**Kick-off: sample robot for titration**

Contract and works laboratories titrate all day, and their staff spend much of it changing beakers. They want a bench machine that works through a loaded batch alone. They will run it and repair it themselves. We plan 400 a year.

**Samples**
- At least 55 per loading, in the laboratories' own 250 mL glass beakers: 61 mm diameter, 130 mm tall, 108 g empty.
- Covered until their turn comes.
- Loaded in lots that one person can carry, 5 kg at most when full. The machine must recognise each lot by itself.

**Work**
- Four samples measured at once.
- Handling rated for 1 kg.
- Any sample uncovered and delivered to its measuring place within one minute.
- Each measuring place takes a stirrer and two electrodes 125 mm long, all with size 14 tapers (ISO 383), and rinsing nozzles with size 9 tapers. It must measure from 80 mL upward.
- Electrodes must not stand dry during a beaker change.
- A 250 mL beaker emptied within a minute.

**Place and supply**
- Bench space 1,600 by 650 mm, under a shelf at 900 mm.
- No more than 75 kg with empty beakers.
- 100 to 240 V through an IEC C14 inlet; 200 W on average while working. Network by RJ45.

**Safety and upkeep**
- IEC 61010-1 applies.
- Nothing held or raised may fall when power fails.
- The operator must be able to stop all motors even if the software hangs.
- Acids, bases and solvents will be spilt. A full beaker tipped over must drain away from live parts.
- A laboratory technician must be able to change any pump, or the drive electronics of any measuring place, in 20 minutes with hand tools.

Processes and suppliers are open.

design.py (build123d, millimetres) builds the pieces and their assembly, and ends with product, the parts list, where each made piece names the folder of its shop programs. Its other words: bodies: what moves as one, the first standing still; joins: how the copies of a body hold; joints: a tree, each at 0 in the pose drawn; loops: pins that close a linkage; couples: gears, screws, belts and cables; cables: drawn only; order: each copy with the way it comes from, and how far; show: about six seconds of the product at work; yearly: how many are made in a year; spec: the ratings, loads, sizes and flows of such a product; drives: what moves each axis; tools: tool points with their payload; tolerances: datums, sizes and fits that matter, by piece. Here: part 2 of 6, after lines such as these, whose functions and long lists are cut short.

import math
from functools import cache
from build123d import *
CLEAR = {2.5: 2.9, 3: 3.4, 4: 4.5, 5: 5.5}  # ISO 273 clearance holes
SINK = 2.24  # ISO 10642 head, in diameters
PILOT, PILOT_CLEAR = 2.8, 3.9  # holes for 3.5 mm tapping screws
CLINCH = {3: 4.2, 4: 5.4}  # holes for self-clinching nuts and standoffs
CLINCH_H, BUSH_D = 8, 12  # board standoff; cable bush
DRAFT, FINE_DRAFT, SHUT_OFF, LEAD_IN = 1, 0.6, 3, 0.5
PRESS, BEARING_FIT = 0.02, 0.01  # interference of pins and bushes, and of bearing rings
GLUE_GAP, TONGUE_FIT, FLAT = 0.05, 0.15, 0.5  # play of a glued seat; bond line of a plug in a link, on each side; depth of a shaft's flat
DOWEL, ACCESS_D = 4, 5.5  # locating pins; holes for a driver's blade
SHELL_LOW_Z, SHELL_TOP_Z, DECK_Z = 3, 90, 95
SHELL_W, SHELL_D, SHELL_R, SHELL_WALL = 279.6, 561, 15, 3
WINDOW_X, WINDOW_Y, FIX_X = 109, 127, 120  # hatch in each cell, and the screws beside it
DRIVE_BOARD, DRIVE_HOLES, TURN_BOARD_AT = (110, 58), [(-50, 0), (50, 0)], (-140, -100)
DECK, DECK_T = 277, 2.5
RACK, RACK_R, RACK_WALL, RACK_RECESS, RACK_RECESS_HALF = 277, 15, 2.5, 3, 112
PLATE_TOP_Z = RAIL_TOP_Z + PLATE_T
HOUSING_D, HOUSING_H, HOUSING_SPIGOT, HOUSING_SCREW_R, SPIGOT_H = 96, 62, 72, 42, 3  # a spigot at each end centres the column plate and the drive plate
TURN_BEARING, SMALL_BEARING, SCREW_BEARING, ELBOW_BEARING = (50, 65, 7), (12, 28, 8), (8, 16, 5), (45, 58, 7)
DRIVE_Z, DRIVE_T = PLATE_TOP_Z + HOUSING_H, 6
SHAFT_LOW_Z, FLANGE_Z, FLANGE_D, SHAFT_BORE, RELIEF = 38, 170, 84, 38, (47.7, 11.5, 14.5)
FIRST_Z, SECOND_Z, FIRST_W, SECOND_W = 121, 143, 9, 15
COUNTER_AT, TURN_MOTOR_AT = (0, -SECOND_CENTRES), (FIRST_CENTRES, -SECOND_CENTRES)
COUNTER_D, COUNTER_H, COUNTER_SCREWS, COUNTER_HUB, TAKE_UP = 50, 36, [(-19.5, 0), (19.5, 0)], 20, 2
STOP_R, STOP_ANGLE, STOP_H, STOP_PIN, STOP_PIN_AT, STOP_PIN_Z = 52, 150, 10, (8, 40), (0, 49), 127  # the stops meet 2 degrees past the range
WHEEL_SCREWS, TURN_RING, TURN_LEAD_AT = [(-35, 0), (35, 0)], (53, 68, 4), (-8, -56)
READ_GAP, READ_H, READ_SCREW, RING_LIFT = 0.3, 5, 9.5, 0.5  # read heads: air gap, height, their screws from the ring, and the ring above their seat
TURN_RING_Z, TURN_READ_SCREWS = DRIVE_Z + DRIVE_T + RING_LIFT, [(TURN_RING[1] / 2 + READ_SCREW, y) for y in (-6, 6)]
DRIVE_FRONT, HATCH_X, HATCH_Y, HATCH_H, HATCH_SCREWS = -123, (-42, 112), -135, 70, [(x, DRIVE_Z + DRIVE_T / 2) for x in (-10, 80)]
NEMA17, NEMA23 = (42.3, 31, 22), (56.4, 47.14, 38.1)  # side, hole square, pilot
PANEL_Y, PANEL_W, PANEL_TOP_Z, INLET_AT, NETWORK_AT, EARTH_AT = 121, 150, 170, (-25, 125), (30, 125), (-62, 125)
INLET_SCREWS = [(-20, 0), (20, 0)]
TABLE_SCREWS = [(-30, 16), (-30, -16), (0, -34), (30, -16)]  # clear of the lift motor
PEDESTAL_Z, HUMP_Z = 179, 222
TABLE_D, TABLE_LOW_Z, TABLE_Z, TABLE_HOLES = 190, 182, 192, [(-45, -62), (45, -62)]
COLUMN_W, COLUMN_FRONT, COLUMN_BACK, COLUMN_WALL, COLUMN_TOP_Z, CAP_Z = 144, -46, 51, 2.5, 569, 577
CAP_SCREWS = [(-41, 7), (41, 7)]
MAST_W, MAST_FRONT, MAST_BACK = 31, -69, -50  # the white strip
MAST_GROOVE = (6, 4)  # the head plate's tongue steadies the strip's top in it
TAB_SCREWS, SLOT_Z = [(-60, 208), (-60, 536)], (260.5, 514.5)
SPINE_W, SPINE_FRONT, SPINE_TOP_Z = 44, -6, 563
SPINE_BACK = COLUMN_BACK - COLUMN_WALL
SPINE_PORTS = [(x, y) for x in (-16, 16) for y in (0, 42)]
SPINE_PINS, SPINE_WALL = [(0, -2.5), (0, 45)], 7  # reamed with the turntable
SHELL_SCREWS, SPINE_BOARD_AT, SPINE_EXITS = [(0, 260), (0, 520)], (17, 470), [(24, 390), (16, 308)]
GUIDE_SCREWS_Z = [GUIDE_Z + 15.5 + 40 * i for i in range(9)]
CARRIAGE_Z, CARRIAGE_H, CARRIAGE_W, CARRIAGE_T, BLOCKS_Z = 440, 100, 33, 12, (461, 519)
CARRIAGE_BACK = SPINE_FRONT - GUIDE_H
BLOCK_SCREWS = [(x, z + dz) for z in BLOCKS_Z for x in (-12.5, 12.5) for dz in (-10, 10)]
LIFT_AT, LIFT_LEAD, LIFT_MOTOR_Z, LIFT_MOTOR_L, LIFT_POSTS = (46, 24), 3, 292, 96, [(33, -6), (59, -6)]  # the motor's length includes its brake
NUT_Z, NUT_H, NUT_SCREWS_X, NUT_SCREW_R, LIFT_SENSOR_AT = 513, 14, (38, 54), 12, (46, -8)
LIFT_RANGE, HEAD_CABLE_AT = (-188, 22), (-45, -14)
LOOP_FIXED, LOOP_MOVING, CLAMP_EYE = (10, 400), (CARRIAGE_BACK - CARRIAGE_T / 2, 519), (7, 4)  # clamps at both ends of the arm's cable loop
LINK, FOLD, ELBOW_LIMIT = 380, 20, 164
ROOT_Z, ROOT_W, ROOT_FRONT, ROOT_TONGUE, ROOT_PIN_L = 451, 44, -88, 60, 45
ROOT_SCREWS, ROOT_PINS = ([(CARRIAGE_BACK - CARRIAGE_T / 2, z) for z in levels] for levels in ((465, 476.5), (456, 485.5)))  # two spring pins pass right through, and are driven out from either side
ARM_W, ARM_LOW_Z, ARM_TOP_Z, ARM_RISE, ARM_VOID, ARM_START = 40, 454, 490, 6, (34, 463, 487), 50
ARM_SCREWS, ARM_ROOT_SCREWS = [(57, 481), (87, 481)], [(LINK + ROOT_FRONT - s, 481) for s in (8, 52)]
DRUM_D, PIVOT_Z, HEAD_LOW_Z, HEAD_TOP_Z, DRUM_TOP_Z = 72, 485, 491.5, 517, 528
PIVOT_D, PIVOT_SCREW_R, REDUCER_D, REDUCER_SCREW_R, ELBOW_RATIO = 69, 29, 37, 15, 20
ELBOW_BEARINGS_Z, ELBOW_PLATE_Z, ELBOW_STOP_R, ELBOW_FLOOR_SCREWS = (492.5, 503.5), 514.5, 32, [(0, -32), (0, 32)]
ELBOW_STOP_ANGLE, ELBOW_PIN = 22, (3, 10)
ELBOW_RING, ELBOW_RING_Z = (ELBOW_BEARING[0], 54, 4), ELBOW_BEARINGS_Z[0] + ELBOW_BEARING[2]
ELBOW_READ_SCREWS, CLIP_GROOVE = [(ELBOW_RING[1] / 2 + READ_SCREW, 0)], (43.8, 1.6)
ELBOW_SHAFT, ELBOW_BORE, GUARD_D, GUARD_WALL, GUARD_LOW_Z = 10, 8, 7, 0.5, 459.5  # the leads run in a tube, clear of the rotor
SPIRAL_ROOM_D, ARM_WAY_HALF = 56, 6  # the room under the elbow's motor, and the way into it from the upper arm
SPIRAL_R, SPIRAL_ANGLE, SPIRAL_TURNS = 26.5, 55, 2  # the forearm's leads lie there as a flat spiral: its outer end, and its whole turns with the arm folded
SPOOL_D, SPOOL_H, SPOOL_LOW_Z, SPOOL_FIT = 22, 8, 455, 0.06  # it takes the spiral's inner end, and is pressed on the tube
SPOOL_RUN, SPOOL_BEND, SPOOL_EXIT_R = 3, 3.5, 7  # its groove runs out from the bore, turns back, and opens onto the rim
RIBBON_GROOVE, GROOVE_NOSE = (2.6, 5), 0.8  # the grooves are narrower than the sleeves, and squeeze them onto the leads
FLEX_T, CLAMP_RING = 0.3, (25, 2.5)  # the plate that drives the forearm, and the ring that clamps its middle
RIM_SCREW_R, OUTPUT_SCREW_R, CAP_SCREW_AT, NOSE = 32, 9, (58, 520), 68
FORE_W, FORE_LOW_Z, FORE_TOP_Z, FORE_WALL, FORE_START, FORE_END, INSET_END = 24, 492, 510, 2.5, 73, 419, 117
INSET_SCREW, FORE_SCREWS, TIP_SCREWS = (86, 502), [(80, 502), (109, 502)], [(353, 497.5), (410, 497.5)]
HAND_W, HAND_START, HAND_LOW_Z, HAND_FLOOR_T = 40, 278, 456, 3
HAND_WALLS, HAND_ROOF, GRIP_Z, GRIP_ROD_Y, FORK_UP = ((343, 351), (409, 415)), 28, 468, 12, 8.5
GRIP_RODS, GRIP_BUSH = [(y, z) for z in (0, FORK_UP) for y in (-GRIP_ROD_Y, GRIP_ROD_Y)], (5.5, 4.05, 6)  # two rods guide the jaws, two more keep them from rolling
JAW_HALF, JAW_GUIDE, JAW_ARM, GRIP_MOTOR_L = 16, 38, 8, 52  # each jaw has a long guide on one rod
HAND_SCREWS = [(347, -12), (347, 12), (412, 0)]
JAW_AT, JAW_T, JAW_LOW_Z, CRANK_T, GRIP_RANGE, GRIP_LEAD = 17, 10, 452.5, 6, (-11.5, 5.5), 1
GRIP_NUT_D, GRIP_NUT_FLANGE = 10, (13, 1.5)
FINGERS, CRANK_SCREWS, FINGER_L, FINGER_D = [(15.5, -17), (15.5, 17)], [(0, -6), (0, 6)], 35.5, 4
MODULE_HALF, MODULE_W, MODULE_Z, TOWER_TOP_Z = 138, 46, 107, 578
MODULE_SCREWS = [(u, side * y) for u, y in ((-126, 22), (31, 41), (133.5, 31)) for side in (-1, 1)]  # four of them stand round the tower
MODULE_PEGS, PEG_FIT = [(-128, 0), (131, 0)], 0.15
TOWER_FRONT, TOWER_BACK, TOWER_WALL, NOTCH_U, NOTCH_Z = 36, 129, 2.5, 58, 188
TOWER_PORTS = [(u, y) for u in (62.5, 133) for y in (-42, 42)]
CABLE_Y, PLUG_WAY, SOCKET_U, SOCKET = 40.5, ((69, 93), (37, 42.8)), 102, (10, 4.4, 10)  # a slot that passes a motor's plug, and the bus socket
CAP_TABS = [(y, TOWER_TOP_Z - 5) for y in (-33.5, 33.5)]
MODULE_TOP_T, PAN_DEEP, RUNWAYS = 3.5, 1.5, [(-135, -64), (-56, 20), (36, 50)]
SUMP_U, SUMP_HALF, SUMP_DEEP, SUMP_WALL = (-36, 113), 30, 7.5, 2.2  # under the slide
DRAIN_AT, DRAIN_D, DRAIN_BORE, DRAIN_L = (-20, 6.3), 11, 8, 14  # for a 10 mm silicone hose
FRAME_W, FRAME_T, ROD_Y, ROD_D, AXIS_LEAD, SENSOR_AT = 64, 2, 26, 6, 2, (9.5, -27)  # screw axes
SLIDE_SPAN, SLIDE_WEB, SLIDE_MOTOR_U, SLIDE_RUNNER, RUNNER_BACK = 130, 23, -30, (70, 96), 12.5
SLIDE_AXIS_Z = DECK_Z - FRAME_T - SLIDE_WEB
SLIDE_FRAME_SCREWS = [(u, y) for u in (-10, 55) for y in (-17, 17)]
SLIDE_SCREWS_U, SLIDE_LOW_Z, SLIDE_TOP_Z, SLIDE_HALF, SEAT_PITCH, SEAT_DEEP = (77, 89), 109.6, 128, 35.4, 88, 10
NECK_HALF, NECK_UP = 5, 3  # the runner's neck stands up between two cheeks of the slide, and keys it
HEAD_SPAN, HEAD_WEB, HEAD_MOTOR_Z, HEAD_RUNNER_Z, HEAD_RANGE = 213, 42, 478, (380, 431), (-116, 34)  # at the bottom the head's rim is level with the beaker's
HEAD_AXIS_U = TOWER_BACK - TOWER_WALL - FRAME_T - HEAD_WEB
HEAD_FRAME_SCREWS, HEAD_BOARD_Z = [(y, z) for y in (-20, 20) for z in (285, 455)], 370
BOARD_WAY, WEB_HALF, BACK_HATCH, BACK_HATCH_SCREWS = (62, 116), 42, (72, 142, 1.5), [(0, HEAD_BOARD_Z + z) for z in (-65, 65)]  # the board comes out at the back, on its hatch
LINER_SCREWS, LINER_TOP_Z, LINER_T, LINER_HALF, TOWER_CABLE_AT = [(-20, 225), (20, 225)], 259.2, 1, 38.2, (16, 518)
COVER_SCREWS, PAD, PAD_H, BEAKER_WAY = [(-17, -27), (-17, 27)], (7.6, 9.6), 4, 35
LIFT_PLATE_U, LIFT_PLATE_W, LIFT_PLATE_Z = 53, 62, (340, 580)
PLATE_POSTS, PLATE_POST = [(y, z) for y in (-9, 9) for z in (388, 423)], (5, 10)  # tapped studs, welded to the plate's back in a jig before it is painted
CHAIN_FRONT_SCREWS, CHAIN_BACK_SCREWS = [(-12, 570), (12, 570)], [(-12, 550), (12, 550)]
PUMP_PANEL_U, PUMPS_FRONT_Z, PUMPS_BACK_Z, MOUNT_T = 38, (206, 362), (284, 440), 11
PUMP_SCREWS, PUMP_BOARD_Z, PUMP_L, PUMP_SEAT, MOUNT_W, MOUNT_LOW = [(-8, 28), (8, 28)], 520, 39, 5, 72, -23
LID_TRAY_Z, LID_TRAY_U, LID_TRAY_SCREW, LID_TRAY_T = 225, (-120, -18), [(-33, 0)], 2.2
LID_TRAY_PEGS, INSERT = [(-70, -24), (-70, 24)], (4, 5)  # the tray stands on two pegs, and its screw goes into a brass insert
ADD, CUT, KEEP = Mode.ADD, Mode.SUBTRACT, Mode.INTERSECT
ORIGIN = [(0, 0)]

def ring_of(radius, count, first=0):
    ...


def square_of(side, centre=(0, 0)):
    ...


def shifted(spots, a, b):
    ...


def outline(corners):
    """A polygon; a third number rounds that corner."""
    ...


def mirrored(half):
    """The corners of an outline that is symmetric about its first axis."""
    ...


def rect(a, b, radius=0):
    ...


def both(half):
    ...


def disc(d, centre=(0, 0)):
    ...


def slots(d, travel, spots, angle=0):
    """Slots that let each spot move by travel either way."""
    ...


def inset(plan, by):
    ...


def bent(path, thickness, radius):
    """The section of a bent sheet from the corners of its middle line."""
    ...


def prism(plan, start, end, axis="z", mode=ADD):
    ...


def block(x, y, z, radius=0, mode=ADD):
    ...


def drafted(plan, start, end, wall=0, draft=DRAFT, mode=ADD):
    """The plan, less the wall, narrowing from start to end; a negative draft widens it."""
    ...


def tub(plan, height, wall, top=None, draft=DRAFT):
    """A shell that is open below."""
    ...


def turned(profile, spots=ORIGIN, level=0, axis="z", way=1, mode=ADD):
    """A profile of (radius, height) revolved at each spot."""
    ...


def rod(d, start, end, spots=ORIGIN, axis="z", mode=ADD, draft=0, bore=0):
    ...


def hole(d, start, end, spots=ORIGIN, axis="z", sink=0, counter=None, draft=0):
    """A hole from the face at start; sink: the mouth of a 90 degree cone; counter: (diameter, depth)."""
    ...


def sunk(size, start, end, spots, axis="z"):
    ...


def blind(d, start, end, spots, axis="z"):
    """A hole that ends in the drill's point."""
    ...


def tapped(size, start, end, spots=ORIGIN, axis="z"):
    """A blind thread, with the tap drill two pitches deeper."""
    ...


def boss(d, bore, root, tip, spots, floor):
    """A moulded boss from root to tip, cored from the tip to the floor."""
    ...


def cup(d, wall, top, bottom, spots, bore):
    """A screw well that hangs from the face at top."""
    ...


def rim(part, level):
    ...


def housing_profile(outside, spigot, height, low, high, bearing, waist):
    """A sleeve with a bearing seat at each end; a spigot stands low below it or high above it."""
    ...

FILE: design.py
def make_drive_plate():
    """The countershaft slides to tighten the second belt, and the motor to tighten the first."""
    with BuildPart() as plate:
        prism(outline([(-62, 62, 20), (62, 62, 20), (62, -55, 6), (106, -55, 6), (106, DRIVE_FRONT, 6), (-30, DRIVE_FRONT, 6), (-62, -55, 20)]), 0, DRIVE_T)
        hole(HOUSING_SPIGOT, 0, DRIVE_T, sink=HOUSING_SPIGOT + 2 * LEAD_IN)
        for d, spots, angle in ((COUNTER_HUB + 2, [COUNTER_AT], 90), (CLEAR[5], shifted(COUNTER_SCREWS, *COUNTER_AT), 90),
                                (NEMA23[2] + 0.6, [TURN_MOTOR_AT], 0), (CLEAR[5], square_of(NEMA23[1], TURN_MOTOR_AT), 0)):
            prism(slots(d, TAKE_UP, spots, angle), 0, DRIVE_T, mode=CUT)
        hole(CLEAR[5], DRIVE_T, 0, ring_of(HOUSING_SCREW_R, 4, 45))
        hole(6, DRIVE_T, 0, stop_spots())
        hole(3, DRIVE_T, 0, [(y, -s) for s, y in TURN_READ_SCREWS])  # between the stops, where the pin never comes
        hole(8, DRIVE_T, 0, [TURN_LEAD_AT])
        tapped(3, DRIVE_FRONT, DRIVE_FRONT + 7, above(HATCH_SCREWS, DRIVE_Z), "y")
    return plate.part


def stop_spots():
    return [ring_of(STOP_R, 1, 90 + a)[0] for a in both(STOP_ANGLE)]


def make_counter_housing():
    with BuildPart() as housing:
        turned(housing_profile(COUNTER_D, 0, COUNTER_H, 0, 0, SMALL_BEARING, 25))
        tapped(5, COUNTER_H, COUNTER_H - 9, COUNTER_SCREWS)
    return housing.part


def make_countershaft():
    with BuildPart() as shaft:
        length, r = FLANGE_Z - DRIVE_Z + COUNTER_H, SMALL_BEARING[0] / 2
        seat, slip = r + BEARING_FIT / 2, r - 0.01
        turned([(0, -3), (7, -3), (7.5, -2.5), (7.5, 0), (seat, 0), (seat, COUNTER_H), (slip, COUNTER_H + 1), (slip, length - LEAD_IN), (slip - LEAD_IN, length), (0, length)])
        block((-r, FLAT - r), both(r), (FIRST_Z - DRIVE_Z + COUNTER_H, length), mode=CUT)  # for both set screws
    return shaft.part


def make_connector_panel():
    with BuildPart() as panel:
        prism(bent([(-22, 1), (-1, 1), (-1, PANEL_TOP_Z - PLATE_TOP_Z)], 2, 2), *both(PANEL_W / 2), "x")
        hole(CLEAR[4], 0, 2, [(x, -12) for x in both(60)])
        x, z = INLET_AT[0], INLET_AT[1] - PLATE_TOP_Z
        prism(rect((x - 13.75, x + 13.75), (z - 23.75, z + 23.75), 2), -2, 0, "y", CUT)  # IEC 60320 C14 inlet
        hole(CLINCH[3], 0, -2, shifted(INLET_SCREWS, x, z), "y")
        hole(20.5, 0, -2, [(NETWORK_AT[0], NETWORK_AT[1] - PLATE_TOP_Z)], "y")
        hole(CLINCH[4], 0, -2, above([EARTH_AT], PLATE_TOP_Z), "y")
    return panel.part


def doorway(sides, height):
    (left, right), lean = sides, height * math.tan(math.radians(SHUT_OFF))
    return outline([(left, 0), (right, 0), (right - lean, height, 5), (left + lean, height, 5)])


def pedestal_ports():
    """The opening at the back, for the mains and network plugs, and the hatch in front of the belts."""
    with BuildPart() as ports:
        prism(doorway(both(57), 68), DECK / 2 - 8, DECK, "y")
        prism(doorway(HATCH_X, HATCH_H), 6 - DECK / 2, -DECK, "y")
    return ports.part


def make_hatch_cover():
    with BuildPart() as cover:
        prism(inset(doorway(HATCH_X, HATCH_H), 0.6), HATCH_Y - 2, HATCH_Y, "y")
        hole(CLEAR[3], HATCH_Y - 2, HATCH_Y, above(HATCH_SCREWS, SHELL_TOP_Z), "y")
    return cover.part


def make_pedestal():
    with BuildPart() as pedestal:
        top, hump, wall = PEDESTAL_Z - SHELL_TOP_Z, HUMP_Z - SHELL_TOP_Z, SHELL_WALL
        plan = rect(both(DECK / 2), both(DECK / 2), RACK_R)
        bump = rect((-95, 95), (76, 131), 8) - disc(TABLE_D + 5)
        drafted(plan, 0, top)
        fillet(rim(pedestal, top), 4)
        drafted(bump, top, hump, draft=3)
        fillet(rim(pedestal, hump), 2.5)
        drafted(plan, 0, top - wall, wall, mode=CUT)
        drafted(bump, top - wall, hump - wall, wall, 3, CUT)
        rod(176, top, top + 1.8, bore=172)  # labyrinth lip
        hole(FLANGE_D + 6, top, top - wall)
        cup(15, 2.5, top, 0, [(x, 0) for x in both(FIX_X)], PILOT_CLEAR + 0.4)
        add(pedestal_ports(), mode=CUT)
    return pedestal.part


def make_turntable():
    with BuildPart() as table:
        top = TABLE_Z - TABLE_LOW_Z
        turned([(0, 1.5), (FLANGE_D / 2, 1.5), (FLANGE_D / 2, 0), (91, 0), (91, -2), (TABLE_D / 2, -2), (TABLE_D / 2, top - 1), (TABLE_D / 2 - 1, top), (0, top)])
        hole(14, top, 0, [(0, 10)])
        sunk(5, top, 0, TABLE_SCREWS)
        hole(CLEAR[5], 0, top, SPINE_PORTS + [(0, (MAST_FRONT + MAST_BACK) / 2)], counter=(10.5, 4.5))
        hole(4, top, 0, LIFT_POSTS)
        hole(DOWEL - PRESS, top, 0, SPINE_PINS)
        tapped(5, top, top - 5.5, TABLE_HOLES)
    return table.part


# Column and lift

def above(spots, level):
    """Spots (across, height from the bench) in a piece whose origin lies at level."""
    return shifted(spots, 0, -level)


def make_spine():
    """Its foot is milled square."""
    with BuildPart() as spine:
        top, half, front, rear = SPINE_TOP_Z - TABLE_Z, SPINE_W / 2, SPINE_FRONT + SPINE_WALL, SPINE_BACK - SPINE_WALL
        block(both(half), (SPINE_FRONT, SPINE_BACK), (0, top), 1.5)
        void = [(10.5, front, 1), (10.5, 5.5, 2), (half - 3.5, 5.5, 1), (half - 3.5, 36.5, 1), (10.5, 36.5, 2), (10.5, rear, 1)]
        prism(outline(void + [(-x, y, r) for x, y, r in void[::-1]]), 0, top, mode=CUT)
        hole(4.2, 0, top, SPINE_PORTS)
        hole(5, 0, 17, SPINE_PORTS)
        hole(5, top, top - 17, SPINE_PORTS)
        blind(DOWEL - PRESS, 0, 10, SPINE_PINS)
        hole(3, SPINE_FRONT, front, above([(0, z) for z in GUIDE_SCREWS_Z], TABLE_Z), "y")
        hole(3, SPINE_BACK, rear, above(SHELL_SCREWS, TABLE_Z), "y")
        hole(3, -half, 3.5 - half, above([*spine_board_screws(), LOOP_FIXED], TABLE_Z), "x")
        hole(BUSH_D, -half, 3.5 - half, above(SPINE_EXITS[:1], TABLE_Z), "x")
        hole(BUSH_D, half, half - 3.5, above(SPINE_EXITS[1:], TABLE_Z), "x")
    return spine.part


def spine_board_screws():
    return [(SPINE_BOARD_AT[0], SPINE_BOARD_AT[1] + a) for a, _ in DRIVE_HOLES]


def make_column_strip():
    with BuildPart() as strip:
        block(both(MAST_W / 2), (MAST_FRONT, MAST_BACK), (0, COLUMN_TOP_Z - TABLE_Z - 0.5), 2)
        block(both(MAST_GROOVE[0] / 2), (MAST_BACK - MAST_GROOVE[1], 0), (0, COLUMN_TOP_Z), 0.5, CUT)
        tapped(5, 0, 17, [(0, (MAST_FRONT + MAST_BACK) / 2)])
        for way in (-1, 1):
            tapped(3, way * MAST_W / 2, way * (MAST_W / 2 - 6), above(TAB_SCREWS, TABLE_Z), "x")
    return strip.part


def make_right_column_panel():
    with BuildPart() as panel:
        face, side = COLUMN_FRONT + COLUMN_WALL + 1.15, MAST_W / 2 + 0.75
        prism(bent([(65, face), (side, face), (side, MAST_FRONT + 1.5)], 1.5, 1.5), 0.5, COLUMN_TOP_Z - TABLE_Z - 0.5)
        prism(rect((0, ROOT_W / 2 + 1), [z - TABLE_Z for z in SLOT_Z], 0.5), MAST_FRONT, 0, "y", CUT)
        hole(CLEAR[3], MAST_W / 2, MAST_W / 2 + 1.5, above(TAB_SCREWS, TABLE_Z), "x")
    return panel.part


def make_left_column_panel():
    right = make_right_column_panel()
    with BuildPart() as panel:
        mirror(right, Plane.YZ)
    return panel.part


def make_column_shell():
    with BuildPart() as shell:
        half, w = COLUMN_W / 2, COLUMN_WALL
        side = [(half, COLUMN_BACK, 12), (half, COLUMN_FRONT, 7), (63.5, COLUMN_FRONT, 1), (63.5, COLUMN_FRONT + w), (half - w, COLUMN_FRONT + w, 7 - w), (half - w, COLUMN_BACK - w, 12 - w)]
        prism(outline(side + [(-c[0], *c[1:]) for c in side[::-1]]), 0, COLUMN_TOP_Z - TABLE_Z)
        hole(CLEAR[3], COLUMN_BACK, SPINE_BACK, above(SHELL_SCREWS, TABLE_Z), "y")
    return shell.part


def make_head_plate():
    with BuildPart() as plate:
        top = COLUMN_TOP_Z - SPINE_TOP_Z
        block(both(COLUMN_W / 2 - COLUMN_WALL - 0.5), (COLUMN_FRONT + 5, SPINE_BACK - 0.5), (0, top), 10)
        block(both(MAST_GROOVE[0] / 2 - 0.2), (MAST_BACK - MAST_GROOVE[1] + 0.5, 0), (0, top), 1)
        hole(13.5, top, 0, [LIFT_AT], counter=(SCREW_BEARING[1] - BEARING_FIT, 4))
        hole(CLEAR[5], top, 0, SPINE_PORTS)
        hole(3, top, 0, CAP_SCREWS)
        hole(5, top, 0, [LIFT_SENSOR_AT])
        hole(BUSH_D, top, 0, [HEAD_CABLE_AT])
    return plate.part


def make_column_cap():
    with BuildPart() as cap:
        top = CAP_Z - COLUMN_TOP_Z
        drafted(rect(both(COLUMN_W / 2 + 0.5), (COLUMN_FRONT - 1, COLUMN_BACK + 0.5), 11), 0, top, draft=2)
        fillet(rim(cap, top), 1.5)
        drafted(rect(both(COLUMN_W / 2 + 0.5), (COLUMN_FRONT - 1, COLUMN_BACK + 0.5), 11), 0, top - 2.5, 2.5, 2, CUT)
        rod(8.4, top - 1, 0, CAP_SCREWS, draft=DRAFT)
        hole(CLEAR[3] + 0.1, top, 0, CAP_SCREWS, sink=SINK * 3, draft=FINE_DRAFT)
    return cap.part


def make_carriage():
    with BuildPart() as carriage:
        half, front, wing = CARRIAGE_W / 2, CARRIAGE_BACK - CARRIAGE_T, NUT_Z - CARRIAGE_Z
        prism(outline([(-half, 0, 2), (half, 0, 2), (half, wing - 2, 6), (62, wing - 2, 2), (62, wing + NUT_H + 2, 2), (half, wing + NUT_H + 2, 6), (half, CARRIAGE_H, 2), (-half, CARRIAGE_H, 2)]), front, CARRIAGE_BACK, "y")
        hole(CLEAR[3], front, CARRIAGE_BACK, above(BLOCK_SCREWS, CARRIAGE_Z), "y", counter=(6, 3.3))
        hole(CLEAR[4], front, CARRIAGE_BACK, [(x, wing + NUT_H / 2) for x in NUT_SCREWS_X], "y")
        for way in (-1, 1):
            tapped(4, way * half, way * (half - 9), above(ROOT_SCREWS, CARRIAGE_Z), "x")
        hole(DOWEL, half, -half, above(ROOT_PINS, CARRIAGE_Z), "x")
        tapped(3, -half, 6 - half, above([LOOP_MOVING], CARRIAGE_Z), "x")
    return carriage.part


def make_nut_bracket():
    """Its origin lies on the lift screw."""
    with BuildPart() as bracket:
        front = CARRIAGE_BACK - LIFT_AT[1]
        block(both(15), (front, 18), (0, NUT_H))
        hole(18.2, 0, NUT_H, sink=19.2)
        hole(3, 0, NUT_H, [(0, y) for y in both(NUT_SCREW_R)])
        tapped(4, front, front + 10, [(x - LIFT_AT[0], NUT_H / 2) for x in NUT_SCREWS_X], "y")
    return bracket.part


def make_lift_motor_plate():
    with BuildPart() as plate:
        block(both(21), (-37, 21), (0, 4), 3)
        hole(NEMA17[2] + 0.4, 0, 4)
        hole(CLEAR[3], 0, 4, square_of(NEMA17[1]))
        hole(CLEAR[4], 0, 4, shifted(LIFT_POSTS, -LIFT_AT[0], -LIFT_AT[1]))
    return plate.part


# Arm

def tongue(start, end, half, low, high, axis="x"):
    """A plug that is bonded into a hollow link, with round corners and a lead-in at its end."""
    with BuildPart() as plug:
        half, lead = half - TONGUE_FIT, math.copysign(1, end - start)
        side = mirrored([(start, half), (end - lead, half), (end, half - 1)])
        prism(rect(both(half), (low + TONGUE_FIT, high - TONGUE_FIT), 1), start, end, axis)
        prism(outline(side if axis == "x" else [(b, a) for a, b in side]), low, high, mode=KEEP)
    return plug.part


def make_arm_root():
    with BuildPart() as root:
        half, inner, top, past = ROOT_W / 2, CARRIAGE_W / 2 + 0.05, ARM_TOP_Z - ROOT_Z, ROOT_FRONT - ROOT_TONGUE - 7
        side = [(ARM_W / 2, ROOT_FRONT), (half, ROOT_FRONT + 16), (half, CARRIAGE_BACK), (inner, CARRIAGE_BACK), (inner, MAST_FRONT - 3, 4.5)]
        prism(outline(side + [(-c[0], *c[1:]) for c in side[::-1]]), 0, top)
        add(tongue(ROOT_FRONT, ROOT_FRONT - ROOT_TONGUE, ARM_VOID[0] / 2, ARM_VOID[1] - ROOT_Z, ARM_VOID[2] - ROOT_Z, "y"))
        prism(outline([(-10, -33), (-inner - 2, -40, 6), (-inner - 2, -76, 5), (-12, -86, 5), (-12, past), (1, past), (1, -33)]), 0, 23, mode=CUT)  # cable way
        for way in (-1, 1):
            sunk(4, way * half, way * inner, above(ROOT_SCREWS, ROOT_Z), "x")
        hole(DOWEL, half, -half, above(ROOT_PINS, ROOT_Z), "x")
        blind(2.5, top, top - 2, [(x, MAST_FRONT + 3) for x in both((half + inner) / 2)])  # a dimple on each leg of the fork
        tapped(3, ARM_VOID[0] / 2, ARM_VOID[0] / 2 - 7, [(s - LINK, z - ROOT_Z) for s, z in ARM_ROOT_SCREWS], "x")
    return root.part


def make_upper_arm():
    with BuildPart() as arm:
        end, top, half = LINK + ROOT_FRONT, ARM_TOP_Z - ARM_LOW_Z, ARM_W / 2
        prism(outline([(-half, 0), (half, 0), (half, top, 3), (-half, top, 3)]), ARM_START, end, "x")
        prism(rect(both(ARM_VOID[0] / 2), [z - ARM_LOW_Z for z in ARM_VOID[1:]], 0.5), ARM_START, end, "x", CUT)
        prism(outline([(ARM_START, 0), (end, 0), (end, ARM_RISE)]), -half, half, "y", CUT)
        sunk(3, half, ARM_VOID[0] / 2, above(ARM_SCREWS, ARM_LOW_Z), "y")
        sunk(3, -half, -ARM_VOID[0] / 2, above(ARM_SCREWS + ARM_ROOT_SCREWS, ARM_LOW_Z), "y")
    return arm.part


def drum_plan(width, end, blend, d=DRUM_D, corner=0):
    """The elbow's drum, blended into the neck of a link."""
    with BuildSketch() as plan:
        Circle(d / 2)
        add(outline(mirrored([(0, width / 2), (end, width / 2, corner)])))
        fillet([v for v in plan.vertices() if abs(math.hypot(v.X, v.Y) - d / 2) < 0.01 and abs(abs(v.Y) - width / 2) < 0.01], blend)
    return plan.sketch


def spiral_way():
    """The spiral's room, with the groove that leaves it on a tangent for the way into the upper arm."""
    width = RIBBON_GROOVE[0]
    groove = Rot(0, 0, SPIRAL_ANGLE) * rect((SPIRAL_R - width / 2, SPIRAL_R + width / 2), (-SPIRAL_R - ARM_WAY_HALF, 0))
    with BuildSketch() as plan:
        Circle(SPIRAL_ROOM_D / 2)
        add(rect((0, ARM_START), both(ARM_WAY_HALF)))
        add(groove)
        fillet(plan.faces()[0].inner_wires()[0].vertices(), GROOVE_NOSE)
    return plan.sketch


def make_elbow_housing():
    with BuildPart() as housing:
        top, seat, half = ARM_TOP_Z - ARM_LOW_Z, PIVOT_Z - ARM_LOW_Z, ARM_VOID[0] / 2
        prism(drum_plan(ARM_W, ARM_START, 14), 0, top)
        add(tongue(ARM_START, 95, half, ARM_VOID[1] - ARM_LOW_Z, ARM_VOID[2] - ARM_LOW_Z))
        hole(PIVOT_D, top, seat)
        block(both(22), both(22), (0, top), 5.5, CUT)
        hole(SPIRAL_ROOM_D, 0, 12)
        block((0, 100), both(ARM_WAY_HALF), (0, 18), mode=CUT)
        prism(spiral_way(), 0, RIBBON_GROOVE[1], mode=CUT)
        tapped(3, seat, seat - 7, ring_of(PIVOT_SCREW_R, 4))
        tapped(3, 0, 6, ELBOW_FLOOR_SCREWS)
        for way in (-1, 1):
            tapped(3, way * half, way * (half - 7), above(ARM_SCREWS, ARM_LOW_Z), "y")
    return housing.part


def make_elbow_floor():
    with BuildPart() as floor:
        prism(drum_plan(ARM_W - 1, ARM_START - 0.5, 14, DRUM_D - 1, 1), 0, 1.5)
        hole(CLEAR[3], 0, 1.5, ELBOW_FLOOR_SCREWS)
    return floor.part


def elbow_stop_spot():
    return ring_of(ELBOW_STOP_R, 1, ELBOW_STOP_ANGLE)


def stop_groove():
    """The stop pin's track, which ends just past each end of the elbow's range, before the gripper meets the column."""
    with BuildSketch() as groove:
        middle = ELBOW_STOP_ANGLE - 180
        SlotArc(Edge.make_circle(ELBOW_STOP_R, start_angle=middle - ELBOW_LIMIT, end_angle=middle + ELBOW_LIMIT), ELBOW_PIN[0] + 0.4)
    return groove.sketch


def make_elbow_pivot():
    with BuildPart() as pivot:
        flange, shoulder, seat, bore, c = ARM_TOP_Z - PIVOT_Z, ELBOW_BEARINGS_Z[0] - PIVOT_Z, (ELBOW_BEARING[0] + BEARING_FIT) / 2, REDUCER_D / 2 + 0.1, LEAD_IN
        groove, top, r = ELBOW_BEARINGS_Z[1] + ELBOW_BEARING[2] - PIVOT_Z, ELBOW_PLATE_Z - 0.5 - PIVOT_Z, PIVOT_D / 2 - 0.02
        root, width = CLIP_GROOVE[0] / 2, CLIP_GROOVE[1]
        turned([(NEMA17[2] / 2 + 0.05, 0), (r - c, 0), (r, c), (r, flange), (24, flange), (24, shoulder), (seat, shoulder), (seat, groove),
                (root, groove), (root, groove + width), (seat, groove + width), (seat, top - c), (seat - c, top), (bore + c, top), (bore, top - c), (bore, 3), (NEMA17[2] / 2 + 0.05, 3)])  # groove for a snap ring SW 45
        sunk(3, flange, 0, ring_of(PIVOT_SCREW_R, 4))
        sunk(3, 0, 3, ring_of(REDUCER_SCREW_R, 4))
        tapped(3, 0, 5, square_of(NEMA17[1]))
        hole(ELBOW_PIN[0] - PRESS, flange, 0, elbow_stop_spot())
    return pivot.part

def make_elbow_head():
    with BuildPart() as head:
        low, seat, half = HEAD_LOW_Z, ELBOW_BEARING[1] - BEARING_FIT, FORE_W / 2 - FORE_WALL
        top, plate = HEAD_TOP_Z - low, ELBOW_PLATE_Z - low
        prism(drum_plan(FORE_W, FORE_START, 16), 0, FORE_TOP_Z - low)
        prism(drum_plan(21.6, NOSE - 3, 6, corner=3), 0, top)
        block((49, NOSE - 3), both(10.8), (top, top + 6), 3)  # the cap is screwed to it
        add(tongue(FORE_START, INSET_END - 1, half, FORE_LOW_Z + FORE_WALL - low, FORE_TOP_Z - FORE_WALL - low))
        hole(PIVOT_D, top, plate)
        hole(seat, plate, ELBOW_BEARINGS_Z[1] - low, sink=seat + 0.6)
        hole(seat, 0, ELBOW_BEARINGS_Z[0] + ELBOW_BEARING[2] - low, sink=seat + 0.6)
        hole(55, 0, top)
        pad = ELBOW_RING_Z - RING_LIFT - low  # the read head's seat
        block((20, 47), both(4.5), (pad, top), 3.5, CUT)
        hole(3, pad, 0, ELBOW_READ_SCREWS)
        block((40, INSET_END + 3), both(2.25), (0, 8.5), 2.2, CUT)
        prism(stop_groove(), 0, 4, mode=CUT)
        tapped(2.5, plate, plate - 5, ring_of(RIM_SCREW_R, 4, 45))
        tapped(3, half, half - 6.5, above([INSET_SCREW], low), "y")
        tapped(3, -half, 6.5 - half, above(FORE_SCREWS, low), "y")
        tapped(3, -10.8, -4.8, above([CAP_SCREW_AT], low), "y")
    return head.part


def make_elbow_plate():
    """A diaphragm: stiff in turning, and soft along the axis, so that the reducer and the bearings need not agree in height."""
    with BuildPart() as plate:
        rod(PIVOT_D - 0.4, 0, FLEX_T)
        for d, spots in ((8.4, ORIGIN), (CLEAR[3], ring_of(OUTPUT_SCREW_R, 4, 45)), (CLEAR[2.5], ring_of(RIM_SCREW_R, 4, 45))):
            hole(d, 0, FLEX_T, spots)
    return plate.part


def make_elbow_clamp_ring():
    with BuildPart() as ring:
        rod(CLAMP_RING[0], 0, CLAMP_RING[1], bore=8)
        hole(CLEAR[3], 0, CLAMP_RING[1], ring_of(OUTPUT_SCREW_R, 4, 45))
    return ring.part


def make_cable_tube():
    """It stands in the reducer's output, and keeps the leads off the motor's rotor."""
    with BuildPart() as tube:
        length, bore = ELBOW_PLATE_Z - GUARD_LOW_Z, GUARD_D - 2 * GUARD_WALL
        rod(GUARD_D, 0, length)
        hole(bore, 0, length, sink=bore + 0.6)
    return tube.part


def spool_plan():
    """What the groove leaves of the spool's underside."""
    half, chord = RIBBON_GROOVE[0] / 2, -2 * SPOOL_BEND
    bend = (disc(2 * (SPOOL_BEND + half), (SPOOL_RUN, -SPOOL_BEND)) - disc(2 * (SPOOL_BEND - half), (SPOOL_RUN, -SPOOL_BEND))) & rect((SPOOL_RUN, SPOOL_D), both(SPOOL_D))
    groove = rect((0, SPOOL_RUN), both(half)) + bend + rect((-SPOOL_D, SPOOL_RUN), (chord - half, chord + half))
    with BuildSketch() as plan:
        Circle(SPOOL_D / 2)
        add(groove, mode=CUT)
        for side, radius in ((half, SPOOL_EXIT_R), (-half, GROOVE_NOSE)):
            fillet(plan.vertices().sort_by_distance((-math.sqrt(SPOOL_D ** 2 / 4 - (chord + side) ** 2), chord + side, 0))[0], radius)
    return plan.sketch


def make_cable_spool():
    """It turns with the forearm, winds the spiral, and leads its inner end up into the cable tube."""
    with BuildPart() as spool:
        seat = GUARD_D - SPOOL_FIT
        prism(spool_plan(), 0, RIBBON_GROOVE[1])
        rod(SPOOL_D, RIBBON_GROOVE[1], SPOOL_H)
        hole(GUARD_D - 2 * GUARD_WALL, 0, SPOOL_H)
        hole(seat, SPOOL_H, GUARD_LOW_Z - SPOOL_LOW_Z, sink=seat + 0.6)
    return spool.part


def make_elbow_cap():
    with BuildPart() as cap:
        top, plan = DRUM_TOP_Z - HEAD_TOP_Z, drum_plan(25.4, NOSE, 16, DRUM_D + 0.4, 4)
        drafted(plan, 0, top)
        fillet(rim(cap, top), 2.5)
        drafted(plan, 0, top - 2.2, 1.7, mode=CUT)
        hole(CLEAR[3], -13, -10, above([CAP_SCREW_AT], HEAD_TOP_Z), "y")
    return cap.part


def make_forearm():
    with BuildPart() as arm:
        top, half, w = FORE_TOP_Z - FORE_LOW_Z, FORE_W / 2, FORE_WALL
        prism(rect(both(half), (0, top), 2.4), FORE_START, FORE_END, "x")
        prism(rect(both(half - w), (w, top - w), 0.4), FORE_START, FORE_END, "x", CUT)
        prism(outline([(FORE_START, w), (INSET_END, w, 2), (INSET_END, top - w, 2), (FORE_START, top - w)]), half - w, half, "y", CUT)
        prism(outline(mirrored([(HAND_WALLS[0][0] - 6, half - w, 3.5), (FORE_END, half - w)])), 0, w, mode=CUT)
        sunk(3, half, half - w, above(TIP_SCREWS, FORE_LOW_Z), "y")
        sunk(3, -half, w - half, above(FORE_SCREWS + TIP_SCREWS, FORE_LOW_Z), "y")
    return arm.part


def make_forearm_cover():
    with BuildPart() as cover:
        half = (FORE_TOP_Z - FORE_LOW_Z) / 2 - FORE_WALL - 0.3
        block((FORE_START + 0.3, INSET_END - 0.3), both(half), (0, FORE_WALL), 2)
        sunk(3, FORE_WALL, 0, [(INSET_SCREW[0], (FORE_TOP_Z + FORE_LOW_Z) / 2 - INSET_SCREW[1])])
    return cover.part


def hand_plan():
    return outline(mirrored([(HAND_START - LINK, HAND_W / 2, HAND_W / 2 - 1), (FORE_END - LINK, HAND_W / 2, 7)]))


def gripper_room():
    with BuildPart() as room:
        top = ARM_TOP_Z - HAND_LOW_Z
        drafted(hand_plan(), 0, top - 5.5, 2.2, FINE_DRAFT)
        drafted(hand_plan(), top - 5.5, top - 2.4, 2.5, 45)
    return room.part


def make_gripper_housing():
    """Its origin lies over the middle of the grip."""
    with BuildPart() as housing:
        top, seat, half = ARM_TOP_Z - HAND_LOW_Z, FORE_LOW_Z - HAND_LOW_Z, FORE_W / 2 - FORE_WALL
        drafted(hand_plan(), 0, top, draft=FINE_DRAFT)
        fillet(rim(housing, top), 5.5)
        block((341 - LINK, FORE_END - LINK - 0.5), both(FORE_W / 2), (top - 6, seat), 1)
        add(gripper_room(), mode=CUT)
        drafted(rect((HAND_WALLS[0][0] - LINK - 7, HAND_WALLS[1][1] - LINK + 0.4), both(half + 0.3)), seat, top - 6, draft=FINE_DRAFT, mode=CUT)
        drafted(rect((HAND_WALLS[1][1] - LINK + 0.8, FORE_END - LINK - 0.6), both(half - 0.2)), seat, FORE_TOP_Z - FORE_WALL - 0.2 - HAND_LOW_Z, draft=FINE_DRAFT)  # shuts the forearm's end
    return housing.part


def make_gripper_frame():
    with BuildPart() as frame:
        (back, inner), (outer, front) = [[s - LINK for s in wall] for wall in HAND_WALLS]
        axis, roof, half = GRIP_Z - HAND_LOW_Z, HAND_ROOF, FORE_W / 2 - FORE_WALL - TONGUE_FIT
        block((back, front), both(JAW_HALF), (0, roof))
        block((back, front), both(half), (roof, FORE_TOP_Z - FORE_WALL - TONGUE_FIT - HAND_LOW_Z))
        block((inner, outer), both(JAW_HALF), (0, roof - 3), mode=CUT)
        hole(16, back, inner, [(0, axis)], "x")
        hole(3 + GLUE_GAP, front, outer, [(0, axis)], "x")
        for start, end in ((back, inner), (front, outer)):
            hole(4 + GLUE_GAP, start, end, shifted(GRIP_RODS, 0, axis), "x")
        hole(3, 0, axis - 7, [((back + inner) / 2, 0)])
        tapped(3, 0, 6, shifted(HAND_SCREWS, -LINK, 0))
        hole(3, half, -half, shifted(TIP_SCREWS, -LINK, -HAND_LOW_Z), "y")
    return frame.part


def make_gripper_floor():
    with BuildPart() as floor:
        prism(hand_plan(), 0, HAND_FLOOR_T)
        block((HAND_WALLS[0][1] - LINK + 1, HAND_WALLS[1][0] - LINK - 1), both(JAW_HALF + 0.6), (0, HAND_FLOOR_T), 0.5, CUT)
        sunk(3, 0, HAND_FLOOR_T, shifted(HAND_SCREWS, -LINK, 0))
    return floor.part


def make_jaw():
    """Its origin lies on the grip screw. Its long guide runs in two bushes on one rod, and its fork on another; the two jaws never touch."""
    with BuildPart() as jaw:
        low, top, face, arm = JAW_LOW_Z - GRIP_Z, FORK_UP + 4, JAW_T / 2, JAW_ARM / 2
        prism(outline([(-JAW_HALF, low), (JAW_HALF, low), (JAW_HALF, arm), (10, arm, 5.5), (4, top), (-JAW_HALF, top)]), *both(face), "x")
        block((face - JAW_GUIDE, face), (GRIP_ROD_Y - arm, JAW_HALF), both(arm))
        block(both(face), (-JAW_HALF, arm + 0.5 - GRIP_ROD_Y), both(arm + 0.5), mode=CUT)  # the other jaw's guide passes here
        block(both(face), (-JAW_HALF, 2.5 - GRIP_ROD_Y), [FORK_UP + z for z in both(2.04)], mode=CUT)
        hole(GRIP_NUT_D, face, -face, axis="x", counter=GRIP_NUT_FLANGE)
        hole(GRIP_BUSH[0], face, face - JAW_GUIDE, [(GRIP_ROD_Y, 0)], "x")
        tapped(3, low, low + 7, CRANK_SCREWS)
    return jaw.part


def make_finger_crank():
    with BuildPart() as crank:
        s, y = FINGERS[1]
        prism(outline(mirrored([(-JAW_T / 2, 12, 2), (6, y + 4, 3), (s + 4, y + 4, 2), (s + 4, y - 4, 2), (JAW_T / 2, y - 4, 3)])), 0, CRANK_T)
        hole(FINGER_D - PRESS, 0, CRANK_T, FINGERS)
        sunk(3, 0, CRANK_T, CRANK_SCREWS)
    return crank.part


def make_finger():
    """A plain pin, pressed flush into the crank; a set of fingers is changed with its crank."""
    with BuildPart() as finger:
        r = FINGER_D / 2
        turned([(0, CRANK_T), (r - 0.3, CRANK_T), (r, CRANK_T - 1), (r, 1.2 - FINGER_L), (r - 1.2, -FINGER_L), (0, -FINGER_L)])
    return finger.part


# Stations

def port_notches():
    """Room for the heads of the tower's screws, open to the sides."""
    with BuildPart() as notches:
        for u, y in TOWER_PORTS:
            drafted(rect((u - 4.4, u + (4.4 if u < 100 else 8)), sorted((y * 0.89, y * 1.2))), 0, 3, draft=SHUT_OFF)
    return notches.part


def side_notches():
    """For a prising blade."""
    with BuildPart() as notches:
        for way in (-1, 1):
            drafted(rect((-122, -110), sorted((way * (MODULE_W - 4), way * (MODULE_W + 4)))), 0, 2, draft=SHUT_OFF)
    return notches.part


def module_tray(socket_y):
    """What both kinds of foot share: a shallow pan runs into a sump, which drains at the back."""
    top, side = MODULE_Z - DECK_Z, DRAIN_AT[0]
    under, floor, sump = top - MODULE_TOP_T, top - PAN_DEEP, rect(SUMP_U, both(SUMP_HALF), 4)
    tub(outline(mirrored([(-MODULE_HALF, MODULE_W, 10), (MODULE_HALF, MODULE_W, 4)])), top, 2.5, MODULE_TOP_T, FINE_DRAFT)
    rod(8.4, top - 1, 3, [(u - (u > 100) * 0.3, y * 0.985) for u, y in TOWER_PORTS], draft=FINE_DRAFT)
    rod(8.4, top - 1, 0, MODULE_SCREWS, draft=FINE_DRAFT)
    r = (DOWEL - PEG_FIT) / 2
    turned([(0, -4), (r - LEAD_IN, -4), (r, -3), (r, 0), (r + 0.1, under), (0, under)], MODULE_PEGS)
    add([port_notches(), side_notches()], mode=CUT)
    drafted(sump, under, top - SUMP_DEEP - SUMP_WALL, -SUMP_WALL)
    drafted(rect((106, MODULE_HALF - 1), (side - 7, side + 7)), under, 0, draft=FINE_DRAFT)  # gutter
    hole(CLEAR[4] + 0.1, top, 0, TOWER_PORTS, draft=FINE_DRAFT)
    hole(5.1, top, 0, MODULE_SCREWS, draft=FINE_DRAFT)
    prism(outline(mirrored([(-118, 43, 3), (24, 43, 2), (24, 32, 1), (121, 32, 3)])), top, floor, mode=CUT)
    drafted(sump, floor, top - SUMP_DEEP, mode=CUT)
    drafted(rect((108.2, MODULE_HALF - 2.6), (side - 4.8, side + 4.8)), top, 2, draft=FINE_DRAFT, mode=CUT)
    rod(DRAIN_D, MODULE_HALF - 1, MODULE_HALF + DRAIN_L, [DRAIN_AT], "x", draft=FINE_DRAFT)
    hole(DRAIN_BORE + 0.4, MODULE_HALF + DRAIN_L, MODULE_HALF - 4, [DRAIN_AT], "x", draft=FINE_DRAFT)
    block([SOCKET_U + u for u in both(SOCKET[0] / 2)], [socket_y + y for y in both(SOCKET[1] / 2)], (under, top), mode=CUT)


def runways(lengths):
    for y in both(SLIDE_HALF - 1.2):
        for length in lengths:
            drafted(rect(length, (y - 1.2, y + 1.2)), MODULE_Z - PAN_DEEP - DECK_Z, SLIDE_LOW_Z - 0.1 - DECK_Z, draft=FINE_DRAFT)


def make_module_foot():
    """The wall round the runner's slot stands higher than the pan's edge."""
    with BuildPart() as foot:
        top, crest = MODULE_Z - DECK_Z, SLIDE_LOW_Z - 0.3 - DECK_Z
        floor, slot = top - SUMP_DEEP, rect((SLIDE_RUNNER[0] - SEAT_PITCH - 2, SLIDE_RUNNER[1] + 2), both(6), 1)
        module_tray(CABLE_Y)
        runways(RUNWAYS)
        drafted(slot, floor, crest, -2.4, FINE_DRAFT)
        drafted(slot, floor - SUMP_WALL, crest, draft=-FINE_DRAFT, mode=CUT)
        rod(7, floor, 10.2, SLIDE_FRAME_SCREWS, draft=FINE_DRAFT)  # closed bosses
        boss(7, PILOT, floor - SUMP_WALL, 0, SLIDE_FRAME_SCREWS, 8.2)
        block(*PLUG_WAY, (top - MODULE_TOP_T, top), 1, CUT)
    return foot.part


def make_pump_foot():
    """Its pan has no slot."""
    with BuildPart() as foot:
        top = MODULE_Z - DECK_Z
        module_tray(-CABLE_Y)
        runways(RUNWAYS[-1:])  # the panel stands on them
        rod(10, top - PAN_DEEP, top, LID_TRAY_PEGS)
        r = (DOWEL - PEG_FIT) / 2
        turned([(0, 0), (r, 0), (r, 2), (r - LEAD_IN, 3), (0, 3)], LID_TRAY_PEGS, top)
        boss(8.4, INSERT[0], top - SUMP_DEEP, top, LID_TRAY_SCREW, top - INSERT[1] - 1.5)
    return foot.part


def tower_section():
    back, side, groove = TOWER_BACK, MODULE_W - 2.3, PUMP_PANEL_U
    return outline(mirrored([(back, 38, 0.5), (MODULE_HALF, 38, 1), (MODULE_HALF, MODULE_W, 2), (TOWER_FRONT, MODULE_W, 4), (TOWER_FRONT, 37, 0.8), (groove, 37), (groove, 41.5), (groove + 2.6, 41.5),
                             (groove + 2.6, 39), (groove + 4.6, 39), (groove + 4.6, side, 1), (NOTCH_U - 2, side, 1), (NOTCH_U - 2, 32), (NOTCH_U, 32), (NOTCH_U, 38.4), (67, 38.4, 2), (67, side, 1),
                             (back - TOWER_WALL, side, 1)][::-1]))


def tower_profile():
    prism(tower_section(), 0, TOWER_TOP_Z - MODULE_Z)
    hole(3.3, 0, TOWER_TOP_Z - MODULE_Z, TOWER_PORTS)
    hole(4, 0, 13, TOWER_PORTS)
    back_holes(CLINCH[3], CAP_TABS)


def back_holes(d, spots):
    hole(d, TOWER_BACK, TOWER_BACK - TOWER_WALL, above(spots, MODULE_Z), "x")


def board_way(middle):
    return rect(both(BOARD_WAY[0] / 2), [middle + z for z in both(BOARD_WAY[1] / 2)], 6.5)


def make_station_tower():
    with BuildPart() as tower:
        tower_profile()
        block((0, NOTCH_U + 0.5), both(MODULE_W), (0, NOTCH_Z - MODULE_Z), mode=CUT)
        prism(rect(both(BEAKER_WAY), (0, LINER_TOP_Z - MODULE_Z), 6.5), 0, NOTCH_U + 0.5, "x", CUT)  # the lips make way for the beaker
        back_holes(CLEAR[4], HEAD_FRAME_SCREWS)
        back_holes(CLEAR[3], LINER_SCREWS + BACK_HATCH_SCREWS)
        prism(board_way(HEAD_BOARD_Z - MODULE_Z), TOWER_BACK - TOWER_WALL, TOWER_BACK, "x", CUT)
        back_holes(CLINCH[3], CHAIN_BACK_SCREWS)
        back_holes(BUSH_D, [TOWER_CABLE_AT])
    return tower.part


def make_tower_hatch():
    """It carries the station's board, and brings it out with its plugs and its fuse."""
    with BuildPart() as hatch:
        width, height, thickness = BACK_HATCH
        prism(rect(both(width / 2), both(height / 2), 4), 0, thickness, "x")
        hole(CLEAR[3], 0, thickness, above(BACK_HATCH_SCREWS, HEAD_BOARD_Z), "x")
        hole(CLINCH[3], 0, thickness, [(0, a) for a, _ in DRIVE_HOLES], "x")
    return hatch.part


def pump_screws(heights):
    return [(y, z + up) for z in heights for y, up in PUMP_SCREWS]


def pump_board_screws():
    return [(0, PUMP_BOARD_Z + a) for a, _ in DRIVE_HOLES]


def make_pump_tower():
    with BuildPart() as tower:
        tower_profile()
        back_holes(38, [(0, z) for z in PUMPS_BACK_Z])
        back_holes(CLINCH[4], pump_screws(PUMPS_BACK_Z))
        back_holes(CLINCH[3], pump_board_screws())
    return tower.part


def cap_fixings(root):
    """Two pegs for the tower's front ports, and two tabs that are screwed to its back."""
    turned([(0, 0), (1.5, 0), (1.5, -2.4), (1, -3), (0, -3)], TOWER_PORTS[:2])
    for y, _ in CAP_TABS:
        drafted(rect((TOWER_BACK, TOWER_BACK + 2.1), (y - 3.8, y + 3.8)), root, -9, draft=FINE_DRAFT)
    hole(CLEAR[3], TOWER_BACK, TOWER_BACK + 2.1, above(CAP_TABS, TOWER_TOP_Z), "x")


def make_station_cap():
    with BuildPart() as cap:
        drafted(outline(mirrored([(NOTCH_U + 1.5, 32, 1), (TOWER_FRONT, 32, 2), (TOWER_FRONT, MODULE_W, 4), (MODULE_HALF, MODULE_W, 2), (MODULE_HALF, 25, 2), (TOWER_BACK - 0.5, 25, 1)])), 0, 4, draft=3)
        cap_fixings(0)
    return cap.part


def clip_windows():
    """The openings under the tube clip's bar."""
    with BuildPart() as windows:
        for y in ((-33, -7), (7, 33)):
            drafted(rect((56, 74), y), 0, 14, draft=SHUT_OFF)
    return windows.part


def make_pump_cap():
    with BuildPart() as cap:
        tub(rect((TOWER_FRONT - 0.5, MODULE_HALF + 0.5), both(MODULE_W + 0.3), 4), 7, 2.5, draft=2)
        rod(5.5, 5, 0, TOWER_PORTS, draft=FINE_DRAFT)
        cap_fixings(4.5)
        for y in both(20):
            drafted(rect((58, 72), (y - 15.5, y + 15.5)), 7, 16.5)
        add(clip_windows(), mode=CUT)
    return cap.part


def axis_frame(span, web):
    """The bent frame of a screw axis: z runs from the motor's face, x toward the web."""
    middle, far = web + FRAME_T / 2, span + 1.5 * FRAME_T
    prism(bent([(-22, FRAME_T / 2), (middle, FRAME_T / 2), (middle, far), (-22, far)], FRAME_T, 2), *both(FRAME_W / 2), "y")
    hole(NEMA17[2] + 0.4, 0, FRAME_T)
    hole(CLEAR[3], 0, FRAME_T, square_of(NEMA17[1]))
    hole(ACCESS_D, span + FRAME_T, span + 2 * FRAME_T, square_of(NEMA17[1]))
    hole(5, 0, FRAME_T, [SENSOR_AT])
    hole(CLEAR[3], 0, span + 2 * FRAME_T, [(0, y) for y in both(ROD_Y)])


def make_slide_frame():
    with BuildPart() as frame:
        axis_frame(SLIDE_SPAN, SLIDE_WEB)
        prism(rect(both(6), (SLIDE_RUNNER[0] - SEAT_PITCH - SLIDE_MOTOR_U - 1, SLIDE_RUNNER[1] - SLIDE_MOTOR_U + 1), 1), SLIDE_WEB, SLIDE_WEB + FRAME_T, "x", CUT)
        hole(PILOT_CLEAR, SLIDE_WEB, SLIDE_WEB + FRAME_T, [(y, u - SLIDE_MOTOR_U) for u, y in SLIDE_FRAME_SCREWS], "x")
    return frame.part


def make_lift_frame():
    with BuildPart() as frame:
        axis_frame(HEAD_SPAN, HEAD_WEB)
        prism(rect(both(WEB_HALF), (10, HEAD_SPAN - 6), 2), HEAD_WEB, HEAD_WEB + FRAME_T, "x")
        prism(board_way(HEAD_MOTOR_Z - HEAD_BOARD_Z), HEAD_WEB, HEAD_WEB + FRAME_T, "x", CUT)
        hole(3, 0, HEAD_SPAN + 2 * FRAME_T, COVER_SCREWS)
        hole(CLINCH[4], HEAD_WEB, HEAD_WEB + FRAME_T, [(y, HEAD_MOTOR_Z - z) for y, z in HEAD_FRAME_SCREWS], "x")
        hole(3, HEAD_WEB + FRAME_T, HEAD_WEB, [(y, HEAD_MOTOR_Z - z) for y, z in BACK_HATCH_SCREWS], "x")
    return frame.part


def runner_holes(length):
    hole(10.5, 0, length)
    hole(ACCESS_D, 0, length, square_of(NEMA17[1])[:2])  # the other two screws of the motor lie beside the runner
    hole(ROD_D + 0.1, 0, length, [(0, y) for y in both(ROD_Y)], sink=ROD_D + 1.1)
    tapped(3, 0, 8, [(x, 0) for x in both(8)])


def make_slide_runner():
    with BuildPart() as runner:
        length, top = SLIDE_RUNNER[1] - SLIDE_RUNNER[0], SLIDE_LOW_Z + NECK_UP - SLIDE_AXIS_Z
        prism(outline(mirrored([(-21, 31.5, 2), (RUNNER_BACK, 31.5, 2), (RUNNER_BACK, NECK_HALF, 3.5), (top - LEAD_IN, NECK_HALF), (top, NECK_HALF - LEAD_IN)])), 0, length)
        runner_holes(length)
        tapped(3, top, top - 9, [(0, u - SLIDE_RUNNER[0]) for u in SLIDE_SCREWS_U], "x")
    return runner.part


def make_lift_runner():
    """Four pads reach through the slots of the cover to the lift plate, whose standoffs are screwed from behind."""
    with BuildPart() as runner:
        length, front = HEAD_RUNNER_Z[1] - HEAD_RUNNER_Z[0], LIFT_PLATE_U + 2 - HEAD_AXIS_U
        pads = [(y, HEAD_RUNNER_Z[1] - z) for y, z in PLATE_POSTS]
        block((front + PAD_H, RUNNER_BACK), both(31), (0, length))
        prism(slots(PAD[0], (PAD[1] - PAD[0]) / 2, pads, 90), front, front + PAD_H, "x")
        runner_holes(length)
        hole(PLATE_POST[0] + 0.1, front, RUNNER_BACK, pads, "x", sink=PLATE_POST[0] + 1.6)
    return runner.part
